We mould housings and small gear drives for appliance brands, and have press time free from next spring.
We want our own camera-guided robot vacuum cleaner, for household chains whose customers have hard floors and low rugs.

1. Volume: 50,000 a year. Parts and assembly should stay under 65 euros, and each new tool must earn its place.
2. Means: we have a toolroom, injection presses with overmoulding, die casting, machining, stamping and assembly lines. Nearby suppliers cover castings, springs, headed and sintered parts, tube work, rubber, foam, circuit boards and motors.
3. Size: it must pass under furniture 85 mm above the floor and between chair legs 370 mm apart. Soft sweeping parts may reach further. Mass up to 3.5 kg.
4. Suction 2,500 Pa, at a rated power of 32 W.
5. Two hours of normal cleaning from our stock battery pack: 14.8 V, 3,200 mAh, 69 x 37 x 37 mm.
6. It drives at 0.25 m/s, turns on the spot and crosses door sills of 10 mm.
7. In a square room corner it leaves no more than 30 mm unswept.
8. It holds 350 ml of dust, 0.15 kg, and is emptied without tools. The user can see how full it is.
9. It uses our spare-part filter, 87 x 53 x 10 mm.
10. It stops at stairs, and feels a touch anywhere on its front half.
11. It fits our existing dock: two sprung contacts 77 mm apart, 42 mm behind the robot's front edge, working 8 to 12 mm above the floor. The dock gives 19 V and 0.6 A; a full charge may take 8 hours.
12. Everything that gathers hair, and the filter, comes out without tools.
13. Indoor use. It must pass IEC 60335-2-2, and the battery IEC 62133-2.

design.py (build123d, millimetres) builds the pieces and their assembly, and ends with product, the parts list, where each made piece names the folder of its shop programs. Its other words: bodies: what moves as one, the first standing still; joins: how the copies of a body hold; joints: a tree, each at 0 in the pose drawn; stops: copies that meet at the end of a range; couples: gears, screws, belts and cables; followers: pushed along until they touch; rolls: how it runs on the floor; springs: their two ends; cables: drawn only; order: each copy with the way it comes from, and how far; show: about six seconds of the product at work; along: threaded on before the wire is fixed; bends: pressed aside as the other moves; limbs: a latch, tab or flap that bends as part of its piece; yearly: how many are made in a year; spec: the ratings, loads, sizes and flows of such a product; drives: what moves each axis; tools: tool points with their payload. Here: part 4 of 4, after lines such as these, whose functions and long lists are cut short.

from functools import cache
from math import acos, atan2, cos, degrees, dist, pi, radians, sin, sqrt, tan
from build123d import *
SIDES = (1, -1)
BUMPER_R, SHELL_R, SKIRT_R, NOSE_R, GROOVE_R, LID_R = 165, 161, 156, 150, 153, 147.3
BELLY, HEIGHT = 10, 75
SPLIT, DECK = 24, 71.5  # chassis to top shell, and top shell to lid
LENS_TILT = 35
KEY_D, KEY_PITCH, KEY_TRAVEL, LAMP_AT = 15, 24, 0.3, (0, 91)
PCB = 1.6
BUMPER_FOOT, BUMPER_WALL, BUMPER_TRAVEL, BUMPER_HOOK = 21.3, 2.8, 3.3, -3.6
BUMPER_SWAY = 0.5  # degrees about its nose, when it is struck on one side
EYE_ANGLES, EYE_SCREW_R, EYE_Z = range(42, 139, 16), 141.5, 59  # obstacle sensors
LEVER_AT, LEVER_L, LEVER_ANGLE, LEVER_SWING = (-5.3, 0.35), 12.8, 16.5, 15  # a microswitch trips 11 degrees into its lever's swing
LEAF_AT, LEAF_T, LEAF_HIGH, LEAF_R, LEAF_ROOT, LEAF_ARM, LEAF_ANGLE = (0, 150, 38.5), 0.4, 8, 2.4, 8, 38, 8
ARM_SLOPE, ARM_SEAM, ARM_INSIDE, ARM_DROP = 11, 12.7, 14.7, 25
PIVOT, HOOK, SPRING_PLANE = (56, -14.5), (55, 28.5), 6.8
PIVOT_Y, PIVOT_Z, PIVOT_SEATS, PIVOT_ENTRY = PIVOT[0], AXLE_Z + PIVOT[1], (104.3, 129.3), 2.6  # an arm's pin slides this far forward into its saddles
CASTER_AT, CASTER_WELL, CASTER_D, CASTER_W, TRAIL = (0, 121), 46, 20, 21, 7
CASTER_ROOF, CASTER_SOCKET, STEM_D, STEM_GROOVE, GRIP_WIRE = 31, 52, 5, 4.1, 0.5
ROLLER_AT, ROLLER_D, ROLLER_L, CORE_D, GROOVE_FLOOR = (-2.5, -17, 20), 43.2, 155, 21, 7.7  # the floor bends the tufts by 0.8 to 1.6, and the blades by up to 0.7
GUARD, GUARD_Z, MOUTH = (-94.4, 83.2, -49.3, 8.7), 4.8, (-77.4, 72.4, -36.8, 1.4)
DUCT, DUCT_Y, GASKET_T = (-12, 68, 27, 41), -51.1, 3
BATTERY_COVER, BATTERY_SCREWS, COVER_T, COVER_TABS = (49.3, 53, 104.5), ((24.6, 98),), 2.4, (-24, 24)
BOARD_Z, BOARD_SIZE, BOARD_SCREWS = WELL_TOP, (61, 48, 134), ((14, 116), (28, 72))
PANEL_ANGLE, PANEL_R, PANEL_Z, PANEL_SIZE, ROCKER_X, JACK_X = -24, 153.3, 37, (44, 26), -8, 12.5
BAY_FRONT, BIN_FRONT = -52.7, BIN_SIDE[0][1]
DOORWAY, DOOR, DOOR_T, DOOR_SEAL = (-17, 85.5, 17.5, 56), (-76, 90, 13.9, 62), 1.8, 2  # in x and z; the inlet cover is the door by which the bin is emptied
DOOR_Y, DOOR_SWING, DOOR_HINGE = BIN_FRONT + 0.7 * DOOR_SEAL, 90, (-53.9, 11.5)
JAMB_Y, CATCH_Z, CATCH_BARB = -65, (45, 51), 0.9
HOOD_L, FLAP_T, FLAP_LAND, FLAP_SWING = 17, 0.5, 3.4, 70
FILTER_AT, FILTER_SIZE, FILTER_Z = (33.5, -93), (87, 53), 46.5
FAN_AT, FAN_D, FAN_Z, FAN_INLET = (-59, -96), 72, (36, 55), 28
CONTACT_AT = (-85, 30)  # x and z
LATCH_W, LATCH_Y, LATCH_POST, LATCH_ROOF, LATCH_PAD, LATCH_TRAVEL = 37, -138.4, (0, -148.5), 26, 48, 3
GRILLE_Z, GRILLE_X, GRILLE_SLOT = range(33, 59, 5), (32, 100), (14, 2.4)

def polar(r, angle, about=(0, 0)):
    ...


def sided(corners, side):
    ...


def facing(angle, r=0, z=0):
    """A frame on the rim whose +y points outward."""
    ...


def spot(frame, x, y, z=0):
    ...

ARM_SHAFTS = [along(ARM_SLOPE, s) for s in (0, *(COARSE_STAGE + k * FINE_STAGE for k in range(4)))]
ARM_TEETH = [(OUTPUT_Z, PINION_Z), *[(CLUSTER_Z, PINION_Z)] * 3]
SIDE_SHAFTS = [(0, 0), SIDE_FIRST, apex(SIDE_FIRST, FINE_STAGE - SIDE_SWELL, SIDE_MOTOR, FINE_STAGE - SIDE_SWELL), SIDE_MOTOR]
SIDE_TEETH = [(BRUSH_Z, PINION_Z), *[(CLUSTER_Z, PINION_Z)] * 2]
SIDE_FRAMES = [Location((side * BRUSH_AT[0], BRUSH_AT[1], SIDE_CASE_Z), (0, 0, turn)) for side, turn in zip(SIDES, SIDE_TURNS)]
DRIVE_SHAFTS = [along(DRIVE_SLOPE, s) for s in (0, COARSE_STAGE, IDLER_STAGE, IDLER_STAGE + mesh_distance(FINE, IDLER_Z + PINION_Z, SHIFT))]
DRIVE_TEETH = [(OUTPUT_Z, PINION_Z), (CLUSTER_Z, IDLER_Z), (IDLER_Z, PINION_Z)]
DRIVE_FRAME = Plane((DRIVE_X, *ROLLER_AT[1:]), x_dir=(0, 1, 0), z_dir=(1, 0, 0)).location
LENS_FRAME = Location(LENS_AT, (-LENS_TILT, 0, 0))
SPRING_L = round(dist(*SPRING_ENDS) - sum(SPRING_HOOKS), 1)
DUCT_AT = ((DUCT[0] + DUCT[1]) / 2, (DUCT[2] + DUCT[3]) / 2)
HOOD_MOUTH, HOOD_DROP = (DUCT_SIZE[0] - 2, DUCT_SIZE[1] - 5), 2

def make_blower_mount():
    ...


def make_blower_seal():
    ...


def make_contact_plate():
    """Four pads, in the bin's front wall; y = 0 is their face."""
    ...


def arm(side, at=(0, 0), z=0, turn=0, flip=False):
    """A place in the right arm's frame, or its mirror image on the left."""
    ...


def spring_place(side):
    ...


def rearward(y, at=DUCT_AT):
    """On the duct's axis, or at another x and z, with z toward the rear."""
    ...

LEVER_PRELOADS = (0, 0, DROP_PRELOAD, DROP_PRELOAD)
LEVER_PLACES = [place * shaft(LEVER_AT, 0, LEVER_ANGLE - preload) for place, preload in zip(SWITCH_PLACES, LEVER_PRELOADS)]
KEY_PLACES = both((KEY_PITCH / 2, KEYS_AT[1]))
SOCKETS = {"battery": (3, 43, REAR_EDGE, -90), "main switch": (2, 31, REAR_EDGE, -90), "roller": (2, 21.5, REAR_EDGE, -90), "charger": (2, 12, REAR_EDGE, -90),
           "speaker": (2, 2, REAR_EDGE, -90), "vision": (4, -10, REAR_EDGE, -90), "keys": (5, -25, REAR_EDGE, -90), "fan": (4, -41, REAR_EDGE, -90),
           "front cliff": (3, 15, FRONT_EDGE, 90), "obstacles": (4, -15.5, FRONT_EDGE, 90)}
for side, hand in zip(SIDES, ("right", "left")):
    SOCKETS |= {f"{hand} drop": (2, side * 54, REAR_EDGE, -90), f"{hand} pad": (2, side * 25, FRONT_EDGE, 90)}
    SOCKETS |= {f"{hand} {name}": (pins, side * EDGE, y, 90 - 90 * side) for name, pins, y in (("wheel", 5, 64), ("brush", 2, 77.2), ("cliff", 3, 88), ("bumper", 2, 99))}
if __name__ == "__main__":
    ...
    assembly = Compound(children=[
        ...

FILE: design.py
        Pos(*FAN_AT, FAN_Z[0] - 2) * make_blower_mount(),  # Blower mount-1
        Pos(*FAN_AT, FAN_Z[1]) * make_blower_seal(),  # Blower seal-1
        Pos(CONTACT_AT[0], BIN_FRONT + 1.4, CONTACT_AT[1]) * make_contact_plate(),  # Contact plate-1
    ])


# ---------------------------------------------------------------- the product

BLACK, GLOSS, WHITE, SMOKED = "#242424 plastic", "#141414 plastic", "white plastic", "#45404b clear plastic"
ABS, POM, PC = "ABS", "acetal (POM)", "PC"
MADE = {
    "Chassis": ("PC-ABS V0", GLOSS), "Top shell": ("PC-ABS V0", BLACK), "Lid": (PC, "#30302e plastic"), "Camera bezel": (ABS, "#2b2b2a plastic"), "Button": (ABS, BLACK), "Light guide": (PC, "clear"),
    "Bumper": ("PC-ABS", "#2b2b2b plastic"), "Bumper window": (PC, "#0c0a0e plastic"), "Bumper strip": ("PC-ABS", BLACK), "Bumper leaf": ("stainless spring steel 301", "stainless steel"),
    "Charging pad": ("brass C260", "nickel"), "Battery cover": (ABS, GLOSS), "Switch panel": (ABS, GLOSS), "Main board": ("FR4", "green plastic"), "Key board": ("FR4", "green plastic"),
    "Caster fork": (POM, BLACK), "Caster roller": ("PA6", BLACK), "Caster stem": ("cold-heading steel C10C", "zinc steel"),
    "Right module cover": (ABS, GLOSS), "Left module cover": (ABS, GLOSS), "Right arm case": (ABS, GLOSS), "Left arm case": (ABS, GLOSS), "Right arm lid": (ABS, GLOSS), "Left arm lid": (ABS, GLOSS),
    "Motor pinion": ("PA6", WHITE), "Cluster gear": (POM, WHITE), "Final cluster": (POM, WHITE), "Axle gear": ("PA6", WHITE), "Idler gear": (POM, WHITE), "Roller gear": ("PA6", WHITE), "Brush gear": (POM, WHITE),
    "Axle": ("cold-heading steel C10C", "zinc steel"), "Hinge pin": ("cold-heading steel C10C", "zinc steel"), "Wheel": (ABS, GLOSS), "Tyre": ("TPE", "black rubber"), "Arm spring": ("spring steel", "steel"),
    "Side case": ("PA6", "#e8e4d8 plastic"), "Side lid": ("PA6", "#e8e4d8 plastic"), "Brush hub": ("PP", WHITE),
    "Roller housing": (ABS, GLOSS), "Duct gasket": ("foam", "black rubber"), "Drive case": (ABS, GLOSS), "Drive lid": (POM, GLOSS),
    "Roller core": (ABS, "#e8440c plastic"), "Roller blade": ("rubber", "#f4561a rubber"), "Roller cap": (POM, "grey plastic"),
    "Roller guard": (ABS, "#fcc12c plastic"), "Guard wire": ("stainless steel 304", "stainless steel"), "Scraper": ("TPE", "black rubber"), "Scraper bar": (ABS, GLOSS),
    "Bin body": (PC, SMOKED), "Bin top": (PC, SMOKED), "Filter lid": (ABS, BLACK), "Inlet cover": (ABS, BLACK), "Bin latch": (POM, BLACK), "Latch foot": (PC, "#a04a14 plastic"),
    "Latch spring": ("stainless steel 304", "stainless steel"), "Blower mount": ("rubber", "black rubber"), "Inlet flap": ("rubber", "black rubber"), "Nose weight": ("mild steel S235", "zinc steel"),
    **{name: ("foam", "black rubber") for name in ("Blower seal", "Inlet seal", "Filter seal", "Lid seal")},
}
STANDARD = {
    "TAPPING 2.2x6.5": ("Module screw", "Key board screw", "Leaf screw", "Battery screw", "Board screw", "Vision screw"),
    "TAPPING 2.2x8": ("Camera screw", "Obstacle sensor screw", "Strip screw", "Cliff sensor screw", "Arm screw", "Drive lid screw", "Scraper screw"),
    "TAPPING 2.6x8": ("Housing screw", "Latch screw"), "TAPPING 2.6x10": ("Shell screw",), "TAPPING 2.6x13": ("Drive mount screw",), "TAPPING 3.5x38": ("Weight screw",),
    "TAPPING 2x10": ("Drop switch screw", "Bin screw"), "TAPPING 2.6x19": ("Side case screw",), "TAPPING 4.2x13": ("Spring screw",),
    "ISO7045 M2x4": ("Side motor screw",), "ISO7045 M2x6": ("Wheel motor screw",), "ISO7045 M2.5x6": ("Roller motor screw",),  # with a patch of thread locker
    "ISO2338 2x14": ("Arm gear pin", "Side gear pin"),
    "BEARING 6801": ("Drive bearing outer", "Drive bearing inner"), "BEARING 686": ("Idle bearing outer", "Idle bearing inner"),
    "SWITCH rocker": ("Main switch",), "JACK 5.5x2.1": ("Charging socket",), "ISO4035 M8x1": ("Socket nut",),
}


def unit(name, material, finish, grams, **more):
    return {"bought": name, "material": material, "finish": finish, "grams": grams, **more}


def tapped(d, pitch, apart):
    return [{"male": False, "d": d, "pitch": pitch, "from": [0, side * apart / 2, 0], "to": [0, side * apart / 2, -3.5]} for side in SIDES]


WHEEL_MOTOR, SIDE_BRUSH_MOTOR, ROLLER_MOTOR = (f"DC motor {size}, 2 mm shaft with a flat" for size in
                                               ("370, 12 V 3 W, 4650 rpm, with tail shaft", "500, 12 V 1 W, 5000 rpm", "385, 12 V 8 W, 8000 rpm"))
BLOWER, CAMERA = "brushless DC motor 14.4 V 20 W as a centrifugal blower, 2500 Pa, with driver, PWM input and speed signal", "wide-angle camera module 3.3 V 0.3 W, on its bracket"
MICROSWITCH, KEY = "subminiature lever microswitch 12.8 x 5.8, 30 V 0.1 A", "tactile key switch 6 x 6 x 4.3, 12 V 50 mA"
DETECTOR = "lever detector switch 12.8 x 5.8, 30 V 0.1 A; its tip takes 1.2 N, trips after 0.7 +-0.3 mm and travels 4 mm"
BOUGHT = {
    "Wheel motor": unit(WHEEL_MOTOR, "steel", "zinc steel", 51, threads=tapped(2, 0.4, 17)), "Wheel rotor": unit(WHEEL_MOTOR, "steel", "steel", 1),
    "Side motor": unit(SIDE_BRUSH_MOTOR, "steel", "zinc steel", 43, threads=tapped(2, 0.4, 17)), "Side rotor": unit(SIDE_BRUSH_MOTOR, "steel", "steel", 0.6),
    "Roller motor": unit(ROLLER_MOTOR, "steel", "zinc steel", 79, threads=tapped(2.5, 0.45, 16)), "Roller rotor": unit(ROLLER_MOTOR, "steel", "steel", 1),
    "Blower": unit(BLOWER, "plastic", "#2a2a2a plastic", 105), "Impeller": unit(BLOWER, "plastic", "grey plastic", 35),
    "Encoder board": unit("Hall encoder board for 370 motor, 3.3 V, with 5-pin socket", "FR4", "green plastic", 2), "Encoder magnet": unit("press-on encoder disc 10 x 2.4, plastic-bonded magnet with 6 poles", "plastic", "dark grey plastic", 1),
    "Axle bush": unit("sintered bronze bush 4x7x4", "bronze", "bronze", 0.7), "Brush bush": unit("sintered bronze bush 6x9x4", "bronze", "bronze", 1),
    "Idler bush": unit("oil-filled sintered bronze bush 2x4x5", "bronze", "bronze", 0.3), "Drive gear pin": unit("hardened and ground steel shaft 2 f7 x 12", "steel", "steel", 0.3),
    "Door pin": unit("knurled hinge pin 2 x 16", "steel", "zinc steel", 0.4),
    "Battery": unit("lithium-ion battery pack 4S1P 18650, 14.8 V 3200 mAh, with 8 A protection board and thermistor", "plastic", "blue plastic", 210),
    "Battery socket": unit("3-pin snap-in panel socket 10 A, keyed", "plastic", WHITE, 0.8), "Battery plug": unit("3-pin latching plug 10 A, keyed", "plastic", WHITE, 0.6),
    "Grip ring": unit("open wire grip ring 5.6 x 0.5", "spring steel", "steel", 0.02, flexible=True),
    "Camera": unit(CAMERA, "plastic", "black plastic", 7), "Camera lens": unit(CAMERA, "glass", "chrome", 1.5),
    "Vision module": unit("vision processor module with gyro, 5 V 1.5 W", "FR4", "green plastic", 14),
    "Obstacle sensor": unit("infrared proximity and dock-beacon sensor 3.3 V 0.03 W", "plastic", "black plastic", 2), "Cliff sensor": unit("infrared cliff sensor 3.3 V 0.03 W", "plastic", "black plastic", 4),
    "Microswitch": unit(MICROSWITCH, "plastic", "black plastic", 0.7), "Switch lever": unit(MICROSWITCH, "stainless spring steel 301", "stainless steel", 0.1),
    "Bumper switch": unit(DETECTOR, "plastic", "black plastic", 0.7), "Bumper lever": unit(DETECTOR, "stainless spring steel 301", "stainless steel", 0.1),
    "Key switch": unit(KEY, "plastic", "steel", 0.2), "Key plunger": unit(KEY, "plastic", "black plastic", 0.05),
    "Speaker": unit("speaker 23 mm, 8 ohm 1 W", "steel", "zinc steel", 6),
    "Spring contacts": unit("4-pin spring contact connector 3 A", "plastic", "black plastic", 1.5), "Contact plate": unit("4-pad snap-in contact connector 3 A", "plastic", "black plastic", 1.5),
    "Prefilter": unit("mesh pre-filter 87 x 53", "plastic", "#b8aaa0 plastic", 6), "HEPA filter": unit("pleated HEPA filter 87 x 53 x 10", "paper", "#d8ccc0 plastic", 16),
    "Side bristles": unit("nylon bristle bundle 51 mm", "nylon", "#8c8c8c plastic", 0.4, flexible=True),
    "Leading bristle row": unit("nylon strip brush 151 mm, leaning forward", "nylon", "black plastic", 3, flexible=True),
    "Trailing bristle row": unit("nylon strip brush 151 mm, leaning back", "nylon", "black plastic", 3, flexible=True),
}
pieces = {name: {"folder": name.lower().replace(" ", "_"), "material": material, "finish": finish} for name, (material, finish) in MADE.items()}
pieces |= {name: {"bought": size} for size, names in STANDARD.items() for name in names} | BOUGHT
pieces["Bumper leaf"]["flexible"] = pieces["Charging pad"]["set"] = True


def each(name, *numbers):
    return [f"{name}-{n}" for n in numbers]


def first(name, count):
    return each(name, *range(1, count + 1))


def hinge(name, on, at, axis, **more):
    return {"name": name, "type": "hinge", "on": on, "moves": name, "at": list(at), "axis": axis, **more}


def put(copies, way, travel=30):
    return {"put": [copies] if isinstance(copies, str) else copies, "from": list(way), "travel": travel}


def group(name, base, *steps):
    return {"group": name, "steps": [{"put": [base] if isinstance(base, str) else base}, *steps]}


def train(names, gears, teeth):
    """Each shaft follows the one before it; gears: the copy on each shaft."""
    return [{"follows": names[k + 1], "drive": names[k], "ratio": -za / zb, "between": [gears[k + 1], gears[k]]} for k, (za, zb) in enumerate(teeth)]


def cable(d, colour, body, points, aside=0, across=(1, 0, 0)):
    """Runs smoothly through the points, which lie on body unless they name another; aside: its place in a pair."""
    places, through, across = [Vector(*p[:3]) for p in points], [], Vector(across)
    steps = [(b - a).normalized() for a, b in zip(places, places[1:])]
    for point, at, before, after in zip(points, places, (steps[0], *steps), (*steps, steps[-1])):
        way = (before + after).normalized()
        across = (across - way * across.dot(way)).normalized()
        through.append([point[3] if len(point) > 3 else body, [round(v, 1) for v in at + across * aside], [round(v, 2) for v in way]])
    return {"d": d, "finish": f"{colour} plastic", "through": through}


def twin(d, colour, body, points, across):
    return [cable(d, shade, body, points, side * (d / 2 + 0.05), across) for side, shade in zip(SIDES, (colour, "black"))]


def lead(socket, d, colour, *points, side=1, tails=()):
    """A pair that is plugged into the main board; tails: where it parts, the way of each core to its own terminal."""
    _, x, y, way = SOCKETS[socket]
    z = BOARD_Z + PCB + 2
    cores = twin(d, colour, "frame", [(*polar(-3 * d, way, (x, y)), z), (*polar(2, way, (x, y)), z), *sided(points, side)], (*polar(1, way + 90), 0))
    for core, tail in zip(cores, tails):
        fork = core["through"][-1][1]
        core["through"] += cable(d, colour, "frame", [fork, *sided(tail, side)])["through"][1:]
    return cores


X, Y, Z, BELOW = [1, 0, 0], [0, 1, 0], [0, 0, 1], [0, 0, -1]
bodies = {
    "frame": ["Chassis-1"],
    "bumper": ["Bumper-1", "Bumper window-1", "Bumper strip-1", *first("Strip screw", 8)],
    "caster": ["Caster fork-1", "Caster stem-1", "Grip ring-1", "Hinge pin-3"], "caster roller": ["Caster roller-1"],
    "roller": ["Roller core-1", "Roller gear-1", "Drive bearing inner-1", "Idle bearing outer-1", *first("Roller blade", 4), *first("Leading bristle row", 2), *first("Trailing bristle row", 2)],
    "roller cluster": ["Final cluster-3"], "roller idler": ["Idler gear-1", "Idler bush-1"], "roller rotor": ["Roller rotor-1", "Motor pinion-5"],
    "bin": ["Bin body-1", "Bin top-1", "Filter lid-1", "Prefilter-1", "HEPA filter-1", "Latch spring-1", "Blower-1", "Blower mount-1", "Contact plate-1",
            "Blower seal-1", "Filter seal-1", "Lid seal-1", *first("Bin screw", 6)],
    "door": ["Inlet cover-1", "Inlet seal-1", "Inlet flap-1", *first("Door pin", 2)],
    "latch": ["Bin latch-1", "Latch foot-1", "Latch screw-1"], "fan": ["Impeller-1"],
    "start key": ["Button-1", "Key plunger-1"], "home key": ["Button-2", "Key plunger-2"],
}
BIN_OUT, CATCH_SWING = 110, 6
CATCHES = {"right door catch": (DOORWAY[1], 1), "left door catch": (DOORWAY[0], -1)}
ROLLER_SHAFTS = ("roller", "roller cluster", "roller idler", "roller rotor")
joints = [
    {"name": "bumper", "type": "turn-slide", "on": "frame", "moves": "bumper", "at": [0, BUMPER_R, LEAF_AT[2]], "axis": [0, -1, 0], "about": Z,
     "range": {"slide": [0, BUMPER_TRAVEL], "turn": [-BUMPER_SWAY, BUMPER_SWAY]}, "after": {"bumper.slide": 1.35}},  # it floats on its leaf, and has no pivot
    hinge("caster", "frame", (*CASTER_AT, CASTER_ROOF), Z), hinge("caster roller", "caster", (0, CASTER_AT[1] - TRAIL, CASTER_D / 2), X),
    *[hinge(name, "frame", spot(DRIVE_FRAME, *at, 4), X) for name, at in zip(ROLLER_SHAFTS, DRIVE_SHAFTS)],
    {"name": "bin", "type": "slide", "on": "frame", "moves": "bin", "at": [0, FAN_AT[1], SPLIT], "axis": [0, -1, 0], "range": [0, BIN_OUT], "comes_out": True, "after": {"latch": LATCH_TRAVEL}},
    {"name": "latch", "type": "slide", "on": "bin", "moves": "latch", "at": [*LATCH_POST, LATCH_PAD], "axis": BELOW, "range": [0, LATCH_TRAVEL]},
    hinge("door", "bin", (0, *DOOR_HINGE), [-1, 0, 0], range=[0, DOOR_SWING], holds_by=["Inlet cover-1", "Bin body-1"], after={"latch": LATCH_TRAVEL, "bin": BIN_OUT} | dict.fromkeys(CATCHES, CATCH_SWING)),
    hinge("fan", "bin", (*FAN_AT, FAN_Z[0]), Z),
    *[{"name": name, "type": "slide", "on": "frame", "moves": name, "at": [*at, DECK], "axis": BELOW, "range": [0, KEY_TRAVEL], "holds_by": [f"Key plunger-{n}", f"Key switch-{n}"]}
      for n, name, at in zip((1, 2), ("start key", "home key"), KEY_PLACES)],
]
couples = train(ROLLER_SHAFTS, ("Roller gear-1", "Final cluster-3", "Idler gear-1", "Motor pinion-5"), DRIVE_TEETH)
drives = [{"joint": "roller", "by": ["Roller motor-1", "Roller rotor-1"], "rated": 0.05, "peak": 0.15, "speed": 6600},
          {"joint": "fan", "by": ["Blower-1", "Impeller-1"], "rated": 0.01, "peak": 0.02, "speed": 90000}]
stops = [{"joint": "bumper.slide", "at": at, "between": ["Bumper-1", "Top shell-1"]} for at in (0, BUMPER_TRAVEL)]
stops += [{"joint": "latch", "at": 0, "between": ["Latch foot-1", "Bin body-1"]}, {"joint": "latch", "at": LATCH_TRAVEL, "between": ["Bin latch-1", "Bin body-1"]}]
stops += [{"joint": "door", "at": DOOR_SWING, "between": ["Inlet cover-1", "Bin body-1"]}]
FLAP_ROOT = HOOD_MOUTH[1] / 2 - HOOD_DROP
limbs = [{"name": "inlet flap", "of": "Inlet flap-1", "box": [[-50, -15, -1], [50, FLAP_ROOT, 2]],
          "at": list(spot(rearward(DOOR_Y), 0, FLAP_ROOT, HOOD_L + FLAP_T / 2)), "axis": [-1, 0, 0], "range": [0, FLAP_SWING]}]
for name, (edge, way) in CATCHES.items():
    x, (y0, y1) = edge - way - DUCT_AT[0], (z - DUCT_AT[1] for z in CATCH_Z)
    limbs += [{"name": name, "of": "Inlet cover-1", "box": [[x - 2, y0 - 0.5, 0.5], [x + 2, y1 + 0.5, HOOD_L]],
               "at": list(spot(rearward(DOOR_Y), x, (y0 + y1) / 2, 0.5)), "axis": [0, 0, -way], "range": [0, CATCH_SWING]}]
springs = [{"copy": "Latch spring-1", "from": ["bin", [*LATCH_POST, LATCH_ROOF + 2]], "to": ["latch", [*LATCH_POST, LATCH_PAD - 2]]}]
bends, followers = [["Bumper leaf-1", "Bumper-1"]], []
SWITCHES = {"right bumper switch": "Bumper-1", "left bumper switch": "Bumper-1", "right drop switch": "Right arm case-1", "left drop switch": "Left arm case-1"}
SWITCH_PARTS = [[f"{body}-{n}", f"{lever}-{n}"] for body, lever in (("Bumper switch", "Bumper lever"), ("Microswitch", "Switch lever")) for n in (1, 2)]
for (name, presser), parts, place, preload, axis in zip(SWITCHES.items(), SWITCH_PARTS, LEVER_PLACES, LEVER_PRELOADS, (Z, BELOW, BELOW, Z)):
    bodies[name] = parts[1:]
    joints += [hinge(name, "frame", spot(place, 0, 0, 2.9), axis, range=[0, LEVER_SWING - preload], holds_by=parts[::-1])]
    followers += [{"joint": name, "between": [parts[1], presser], "toward": -1}]
joins = [
    ["Lid-1", "Top shell-1", "glue"],  # double-sided tape, which lets the lid be peeled off
    ["Light guide-1", "Lid-1", "glue"], ["Bumper window-1", "Bumper-1", "glue"], ["Speaker-1", "Chassis-1", "glue"],
    ["Main switch-1", "Switch panel-1", "snap"], ["Hinge pin-3", "Caster fork-1", "press"], ["Caster stem-1", "Caster fork-1", "press"],
    ["Grip ring-1", "Caster stem-1", "snap"], ["Battery socket-1", "Chassis-1", "snap"], ["Battery plug-1", "Battery socket-1", "snap"],
    ["Duct gasket-1", "Roller housing-1", "glue"], ["Motor pinion-5", "Roller rotor-1", "press"], ["Drive bearing outer-1", "Drive case-1", "press"], ["Drive bearing inner-1", "Roller gear-1", "press"],
    ["Idle bearing outer-1", "Roller core-1", "press"], ["Idle bearing inner-1", "Roller cap-1", "press"], ["Roller guard-1", "Chassis-1", "snap"],
    ["Inlet seal-1", "Inlet cover-1", "glue"], ["Lid seal-1", "Filter lid-1", "glue"], ["Filter seal-1", "Bin top-1", "glue"],
    ["Lid seal-1", "Bin top-1", "press"],  # only the squeezed foam grips, and the lid pulls out by its tab
    ["Inlet flap-1", "Inlet cover-1", "glue"], ["Idler bush-1", "Idler gear-1", "press"],
    ["Contact plate-1", "Bin body-1", "snap"], ["Blower seal-1", "Blower-1", "glue"],
    *[[copy, "Roller core-1", "glue"] for copy in bodies["roller"][4:]],
]
UP_X, BACK = [-1, 0, 0], [0, -1, 0]
PANEL_OUT = [*polar(1, PANEL_ANGLE), 0]
wheel_steps, side_steps, leads = [], [], []

for n, side, hand in zip((1, 2), SIDES, ("right", "left")):
    out, inward, Hand, pair, trio = [side, 0, 0], [-side, 0, 0], hand.title(), (2 * n - 1, 2 * n), (3 * n - 2, 3 * n - 1, 3 * n)
    case, lid, cover, frame = f"{Hand} arm case-1", f"{Hand} arm lid-1", f"{Hand} module cover-1", SIDE_FRAMES[n - 1]
    swing, pins, bushes, clusters = f"{hand} arm", each("Arm gear pin", *trio), each("Axle bush", *pair), each("Cluster gear", *pair)
    wheel_shafts = [f"{hand} {name}" for name in ("wheel", "wheel third gear", "wheel second gear", "wheel first gear", "wheel rotor")]
    brush_shafts = [f"{hand} {name}" for name in ("brush", "brush second gear", "brush first gear", "brush rotor")]
    wheel_gears = [f"Axle gear-{n}", f"Final cluster-{n}", clusters[1], clusters[0], f"Motor pinion-{n}"]
    brush_gears = [f"Brush gear-{n}", f"Cluster gear-{2 * n + 4}", f"Cluster gear-{2 * n + 3}", f"Motor pinion-{n + 2}"]
    bodies |= {name: [copy] for name, copy in zip(wheel_shafts + brush_shafts, wheel_gears + brush_gears)}
    bodies[swing] = [case, lid, f"Wheel motor-{n}", f"Encoder board-{n}", *pins, *bushes, *each("Arm screw", *trio), *each("Wheel motor screw", *pair)]
    bodies[wheel_shafts[0]] += [f"Axle-{n}", f"Wheel-{n}", f"Tyre-{n}"]
    bodies[wheel_shafts[-1]] += [f"Wheel rotor-{n}", f"Encoder magnet-{n}"]
    bodies[brush_shafts[0]] += [f"Brush hub-{n}", *each("Side bristles", *trio)]
    bodies[brush_shafts[-1]] += [f"Side rotor-{n}"]
    joints += [hinge(swing, "frame", arm(side, PIVOT).position, X, range=[0, ARM_DROP], lifted=True),
               *[hinge(name, swing, arm(side, at, 5).position, X) for name, at in zip(wheel_shafts, ARM_SHAFTS)],
               *[hinge(name, "frame", spot(frame, *at, 4), Z) for name, at in zip(brush_shafts, SIDE_SHAFTS)]]
    couples += train(wheel_shafts, wheel_gears, ARM_TEETH) + train(brush_shafts, brush_gears, SIDE_TEETH)
    drives += [{"joint": wheel_shafts[0], "by": [f"Wheel motor-{n}", f"Wheel rotor-{n}"], "rated": 0.25, "peak": 0.4, "speed": 450},
               {"joint": brush_shafts[0], "by": [f"Side motor-{n}", f"Side rotor-{n}"], "rated": 0.03, "peak": 0.12, "speed": 960}]
    stops += [{"joint": swing, "at": 0, "between": [case, "Top shell-1"]}, {"joint": swing, "at": ARM_DROP, "between": [case, cover]}]
    springs += [{"copy": f"Arm spring-{n}", "from": ["frame", list(spring_place(side).position)], "to": [swing, list(spot(spring_place(side), 0, 0, SPRING_L))]}]
    joins += [*[[copy, case, "press"] for copy in pins + bushes], [f"Door pin-{n}", "Inlet cover-1", "press"],
              [f"Motor pinion-{n}", f"Wheel rotor-{n}", "press"], [f"Encoder magnet-{n}", f"Wheel rotor-{n}", "press"], [f"Encoder board-{n}", f"Wheel motor-{n}", "solder"],
              [f"Wheel-{n}", f"Axle-{n}", "press"], [f"Tyre-{n}", f"Wheel-{n}", "overmould"], [f"Motor pinion-{n + 2}", f"Side rotor-{n}", "press"],
              *[[copy, f"Side case-{n}", "press"] for copy in (*each("Side gear pin", *pair), f"Brush bush-{n}")],
              [f"Brush hub-{n}", f"Brush gear-{n}", "snap"], *[[f"Brush hub-{n}", copy, "overmould"] for copy in each("Side bristles", *trio)],
              [f"Drive gear pin-{n}", "Drive case-1", "press"], ["Roller guard-1", f"Guard wire-{n}", "overmould"], [f"Key switch-{n}", "Key board-1", "solder"],
              [f"Charging pad-{n}", "Chassis-1", "stake"]]
    wheel_steps += [
        group(f"{hand} tyred wheel", f"Wheel-{n}", put(f"Tyre-{n}", out)),
        group(f"{hand} wheel module", case, put(bushes[0], inward), put([bushes[1], *pins], out), put([f"Wheel motor-{n}", f"Wheel rotor-{n}"], inward),
              put(each("Wheel motor screw", *pair), out), put(f"Encoder board-{n}", inward), put(f"Encoder magnet-{n}", inward), *[put(copy, out) for copy in wheel_gears[::-1]],
              put(f"Axle-{n}", out, 40), put(f"@{hand} tyred wheel", inward, 45), put(lid, out), put(each("Arm screw", *trio), out), put(f"Hinge pin-{n}", inward, 50)),
        group(f"{hand} cover", cover, put(SWITCH_PARTS[n + 1], Z), put(f"Drop switch screw-{n}", Z)),
        {"put": [f"@{hand} wheel module"], "path": [[0, -PIVOT_ENTRY, 0], [0, 0, 80]]},
        put(f"@{hand} cover", BELOW), put(each("Module screw", *range(n, 9, 2)), BELOW), put(f"Arm spring-{n}", Z), put(f"Spring screw-{n}", Z)]
    side_steps += [
        group(f"{hand} side motor", f"Side lid-{n}", put([f"Side motor-{n}", f"Side rotor-{n}"], Z), put(each("Side motor screw", *pair), BELOW), put(brush_gears[3], BELOW)),
        group(f"{hand} side gearbox", f"Side case-{n}", put(f"Brush bush-{n}", BELOW), put(each("Side gear pin", *pair), Z), *[put(copy, Z, 40) for copy in brush_gears[:3]], put(f"@{hand} side motor", Z)),
        put(f"@{hand} side gearbox", Z, 60), put(each("Side case screw", *trio), Z, 40)]
    leads += [
        lead(f"{hand} wheel", 1.6, "red", (72, 63.5, 57), (76, 59, 46), (71, 54, 37), (61, 50, 39), (59, 49, 48), (67, 49.3, 53.4), (77, 49.5, 53.7, swing), (82, 49.5, 53.7, swing), side=side),
        lead(f"{hand} drop", 1, "blue", (54, 41, 56), (54.5, 41.5, 45), (60, 46, 31), (75, 44, 24), (92, 40.8, 23.4), side=side,
             tails=([(104, 40.1, 24.8), (109.8, 40.1, 24)], [(104.5, 40.1, 23.4)])[::side]),
        lead(f"{hand} brush", 1.2, "red", side=side,  # the two motors stand half a turn apart, so red on the rear tag of each makes the brushes counter-rotate
             tails=([(74, 77.2, 61.2), (89.2, 77.2, 61.5)], [(72, 78, 63.8), (78, 84, 65.4), (80.5, 91, 65.4), (82.3, 96.7, 62.4)])),
        lead(f"{hand} cliff", 1.2, "yellow", (70, 88, 61.7), (85, 86, 62.5), (105, 82, 62.5), (123, 75, 62), (134, 64, 62), (140, 53, 57), (143, 45, 46), (145.8, 40, 36), side=side),
        lead(f"{hand} bumper", 1, "white", (70, 97, 61.7), (85, 91.5, 62.5), (104, 87, 61), (115, 79, 50), (119.5, 73.5, 36), side=side,
             tails=([(122.2, 74.6, 29.3), (125.9, 77.2, 27)], [(123.2, 71.9, 29.5), (128.6, 72.9, 27)])[::side]),
        lead(f"{hand} pad", 1.2, "red" if side > 0 else "black", (26, 141, 55), (27, 140.5, 40), (25.5, 138.5, 26), (26, 132, 19.5), (29, 125, 15), side=side)]

order = [
    {"put": ["Chassis-1"]}, put(first("Charging pad", 2), BELOW), put("Battery socket-1", BELOW, 50),
    group("caster", "Caster fork-1", put("Caster roller-1", BELOW), put("Hinge pin-3", X, 40), put("Caster stem-1", Z)), put("@caster", BELOW, 45),
    put("Grip ring-1", Z),
    put(["Speaker-1", "Spring contacts-1", *first("Cliff sensor", 3)], Z), put(first("Cliff sensor screw", 3), Z), put("Bumper leaf-1", Z), put("Leaf screw-1", Z),
    *[put(parts, Z) for parts in SWITCH_PARTS[:2]], put(first("Nose weight", 2), Z, 45), put(first("Weight screw", 2), Z, 45),
    *wheel_steps,
    group("idler", "Idler gear-1", put("Idler bush-1", X)),
    group("roller drive", "Drive case-1", put(["Drive bearing outer-1", "Drive bearing inner-1"], UP_X), put(first("Drive gear pin", 2), X), put(["Roller motor-1", "Roller rotor-1"], UP_X),
          put(first("Roller motor screw", 2), X), put("Motor pinion-5", X), put("@idler", X), put("Final cluster-3", X), put("Roller gear-1", X), put("Drive lid-1", X), put(first("Drive lid screw", 3), X)),
    group("roller brush", "Roller core-1", *[put(f"Roller blade-{n}", Z if n < 3 else BELOW) for n in (1, 2, 3, 4)],
          put(["Leading bristle row-1", "Trailing bristle row-1"], Y), put(["Leading bristle row-2", "Trailing bristle row-2"], BACK),
          put(["Idle bearing outer-1", "Idle bearing inner-1"], UP_X), put("Roller cap-1", UP_X)),
    group("roller unit", "Roller housing-1", put("Duct gasket-1", BACK), put("@roller drive", X, 60), put(first("Drive mount screw", 2), X)),
    put("@roller unit", Z, 70), put(first("Housing screw", 3), Z),
    *side_steps,
    group("switch panel", "Switch panel-1", put(["Main switch-1", "Charging socket-1"], PANEL_OUT), put("Socket nut-1", [-v for v in PANEL_OUT])), put("@switch panel", Z, 40),
    put("Vision module-1", Z, 50), put(first("Vision screw", 2), Z), put("Main board-1", Z), put(first("Board screw", 4), Z),
    group("blower", ["Blower-1", "Impeller-1"], put("Blower seal-1", Z)),
    group("inlet", "Inlet cover-1", put(["Inlet seal-1", "Inlet flap-1"], BACK)), group("bin top", "Bin top-1", put("Filter seal-1", Z)), group("filter lid", "Filter lid-1", put("Lid seal-1", BELOW)),
    group("dustbin", "Bin body-1", put("Contact plate-1", Y), put("@inlet", Y), put("Door pin-1", X), put("Door pin-2", UP_X), put("Blower mount-1", Z, 40), put("@blower", Z, 50), put("Latch spring-1", Z, 45), put("Bin latch-1", Z, 45),
          put("Latch foot-1", BELOW), put("Latch screw-1", BELOW), put("@bin top", Z), put(first("Bin screw", 6), Z), put("Prefilter-1", Z), put("HEPA filter-1", Z), put("@filter lid", Z)),
    put("@dustbin", BACK, 120),
    group("camera", "Camera bezel-1", put(["Camera-1", "Camera lens-1"], [0, *polar(-1, 90 - LENS_TILT)]), put(first("Camera screw", 2), BELOW)),
    group("lid", "Lid-1", put("Light guide-1", BELOW)),
    group("keys", "Key board-1", *[put([f"Key switch-{n}", f"Key plunger-{n}"], Z) for n in (1, 2)]),
    group("top", "Top shell-1", put("@camera", Z), put("@lid", Z), put(first("Button", 2), BELOW), put("@keys", BELOW), put(first("Key board screw", 2), BELOW),
          put(first("Obstacle sensor", 7), BELOW, 40), put(first("Obstacle sensor screw", 7), BELOW)),
    put("@top", Z, 60), put(first("Shell screw", 8), BELOW, 60),
    group("bumper", "Bumper-1", put("Bumper window-1", Y)), put("@bumper", Z, 60), put("Bumper strip-1", BELOW), put(first("Strip screw", 8), BELOW),
    put("Battery plug-1", BELOW, 45), put("Battery-1", BELOW, 50), {"put": ["Battery cover-1"], "turn": {"at": [0, BATTERY_COVER[1], BELLY], "axis": X, "angle": -15}, "path": [[0, 2.2, 0], [0, 0, -30]]}, put(first("Battery screw", 2), BELOW),
    group("guard", first("Guard wire", 2), put("Roller guard-1", Z), put("Scraper-1", Z), put("Scraper bar-1", Z), put(first("Scraper screw", 4), BELOW)),
    {"put": ["@roller brush"], "turn": {"at": [ROLLER_AT[0] + ROLLER_L / 2 - 2, *ROLLER_AT[1:]], "axis": Y, "angle": -7}, "path": [[*spot(Rot(0, -7, 0), -6.5, 0)], [0, 0, -50]]},
    {"put": ["@guard"], "turn": {"at": [0, GUARD[3] + 0.4, BELLY], "axis": X, "angle": 15}, "path": [[0, *polar(-2, 15)], [0, 0, -30]]},
    *[step for n in (1, 2) for step in (group(f"side brush {n}", each("Side bristles", 3 * n - 2, 3 * n - 1, 3 * n), put(f"Brush hub-{n}", Z)), put(f"@side brush {n}", BELOW))],
]

# Rails: battery 14.8 V 8 A, through the fuse F1 and the main switch, which cuts every drive; all loads at their limits take 5.4 A.
# 5 V 1 A from the step-down U2, which the battery or the dock feeds; 3.3 V 0.5 A from U3. Asleep, the controller cuts vision, sensors, radio and amplifier.
# Charge: 19 V 0.6 A by the pads or the socket to the charger U8, which gives 0.5 A, then 16.8 V, without the controller;
# it wakes a flat pack with a trickle, and watches the pack's thermistor.
# Wheel motors, held to 0.5 A to spare the gears: bridges U4 and U5, "wheel" leads, which also bring back the Hall encoders.
# Roller motor, cut off at 2 A: Q1, "roller" lead. Side motors, cut off at 0.3 A: Q2 and Q3, "brush" leads. The controller reads a shunt under each.
# Blower, 1.5 A: its own driver, fed by the "fan" lead, the spring contacts and the bin's lead, with PWM and speed lines.
# Cliff sensors, obstacle sensors (one bus), bumper and drop switches and the keys: inputs of the controller U1, each on its lead.
# Camera: flat cable to the vision module, which takes 5 V and a serial line by the "vision" lead. Speaker: amplifier U7.
# The flat cable and the "keys" and "obstacles" leads have service loops, and are plugged in while the top shell is held 100 above its seat.
pairs = [
    *leads,
    lead("battery", 2, "red", (43, 38, 59), (42.5, 31, 52.5), (41, 35, 44.5), (38.5, 44, 45), (36.5, 51.5, 52.8), (36, 61, 53.6), (39, 67.7, 53.6)),
    twin(2, "red", "frame", [(39.8, 74, 37), (39.8, 72, 30), (39.8, 67, 22), (39.8, 74, 15), (39.8, 81, 21), (39.8, 82, 33), (38.5, 81.5, 40), (34.5, 81, 43)], X),
    lead("roller", 1.6, "red", (22.5, 37, 60), (29, 25, 59), tails=([(41, 18.3, 57.8)], [(34.5, 16, 54.5), (38, 10.5, 48.5), (41.6, 6.2, 44.8)])),
    lead("main switch", 2, "red", (31, 37, 57.5), (32, 15, 52), (38, -8, 53), (60, -24, 55), (84, -42, 56), (104, -46, 52), (113, -54, 42),
         tails=([(124.4, -60.3, 37)], [(121.5, -66.6, 37)])),
    lead("charger", 1.3, "red", (13, 35, 57), (23, 14, 51), (33, -11, 50), (60, -28, 51), (80, -43, 51), (103, -45, 46), (120, -45, 39), (133.3, -45.6, 37)),
    lead("speaker", 1, "white", (4, 37, 56), (18, 13, 48.5), (31, -14, 47.5), (60, -31, 48), (80, -44, 48.5), (101, -47, 41), (114, -50, 27), (119.6, -52, 19.5)),
    lead("vision", 1, "blue", (-10, 40, 56), (-9, 42, 47), (-5, 45, 35), (-1.5, 46.5, 25.6)),
    lead("keys", 1, "yellow", (-26, 39, 57), (-27, 34, 44), (-28, 26, 31), (-30, 16, 34), (-32, 16, 48), (-34, 28, 60), (-34, 43, 66), (-31, 62, 66.5), (-24, 77, 66.3), (-22, 85.5, 66)),
    lead("fan", 1.4, "red", (-44, 28, 58), (-68, -12, 52), (-87, -28, 44), (-88, -39, 34), (-85, -47.7, 30)),
    lead("front cliff", 1, "yellow", (15, 141, 55.5), (13, 142, 45), (10, 146, 37.5), (6, 150.5, 35)),
    lead("obstacles", 1, "blue", (-17, 142, 55), (-20, 137, 50.5), (-21, 120, 51), (-21, 105, 50), (-21, 101, 43), (-21, 108, 38), (-21, 126, 38.5), (-19, 140, 41), (-14, 146, 49), (-7, 148, 55)),
    *[twin(1, "blue", "frame", [spot(facing(a).location, -7, 149.5, 55), (*polar(149, a + 8), 54), spot(facing(b).location, 7, 149.5, 55)], Z) for a, b in zip(EYE_ANGLES, EYE_ANGLES[1:])],
    twin(1.3, "red", "bin", [(-85, -61.1, 30), (-87, -72, 27), (-93, -95, 24), (-88, -119, 24), (-77, -132, 24), (-67, -129, 24), (-64.7, -120, 23.5)], X),
]
flex_folds = [(0, y, 47.5 - 5 * k) for k in range(4) for y in (14, 38)[::(-1) ** k]]
camera_flex = cable(0.3, "#c87820", "frame", [spot(LENS_FRAME, 0, 8, -11.8), *flex_folds, (-1, 13, 24), (-2, 23, 22.8)])
cables = [*[core for pair in pairs for core in pair], camera_flex]


product = {
    "name": "Camera-guided robot vacuum cleaner", "yearly": 50000,
    "pieces": pieces, "bodies": bodies, "joins": joins, "joints": joints, "stops": stops, "couples": couples, "drives": drives,
    "springs": springs, "limbs": limbs, "bends": bends, "followers": followers, "cables": cables, "order": order,
    "rolls": {"along": Y, "wheels": [["right wheel", "Tyre-1"], ["left wheel", "Tyre-2"], ["caster roller", "Caster roller-1"]]},
    "tools": [{"on": "Bin body-1", "at": [*FILTER_AT, 25], "payload_kg": 0.15}],
    "show": [{"move": {"start key": KEY_TRAVEL}, "seconds": 0.3}, {"move": {"start key": 0}, "seconds": 0.2},
             {"move": {"roll": 300, "right brush": 1440, "left brush": -1440, "roller": -2880, "fan": -7200, "inlet flap": FLAP_SWING}, "seconds": 2.2, "steady": True},
             {"move": {"bumper.slide": BUMPER_TRAVEL}, "seconds": 0.2},
             {"move": {"roll": 150, "bumper.slide": 0, "caster": 180, "right brush": 2160, "left brush": -2160, "roller": -4320, "fan": -10800}, "seconds": 1.2},
             {"move": {"right arm": ARM_DROP, "left arm": ARM_DROP, "inlet flap": 0}, "seconds": 0.5}, {"move": {"right arm": 0, "left arm": 0}, "seconds": 0.5},
             {"move": {"latch": LATCH_TRAVEL}, "seconds": 0.2}, {"move": {"bin": 20}, "seconds": 0.4}, {"move": {"bin": 0}, "seconds": 0.4}, {"move": {"latch": 0}, "seconds": 0.2}],
    # 32 W is the rating at full suction; it draws 19 W on average, for which the 47 Wh last 2.5 hours
    "spec": {"size": [None, None, HEIGHT], "grams": 3000, "volts": 14.8, "watts": 32, "run_hours": 2,
             "flows": [{"of": "air", "bar": 0.025, "in": [DUCT_AT[0], DUCT_Y + 5, DUCT_AT[1]], "out": [FAN_AT[0], -140, GRILLE_Z[2]], "open": {"inlet flap": FLAP_SWING}, "bore": 6}]},
}
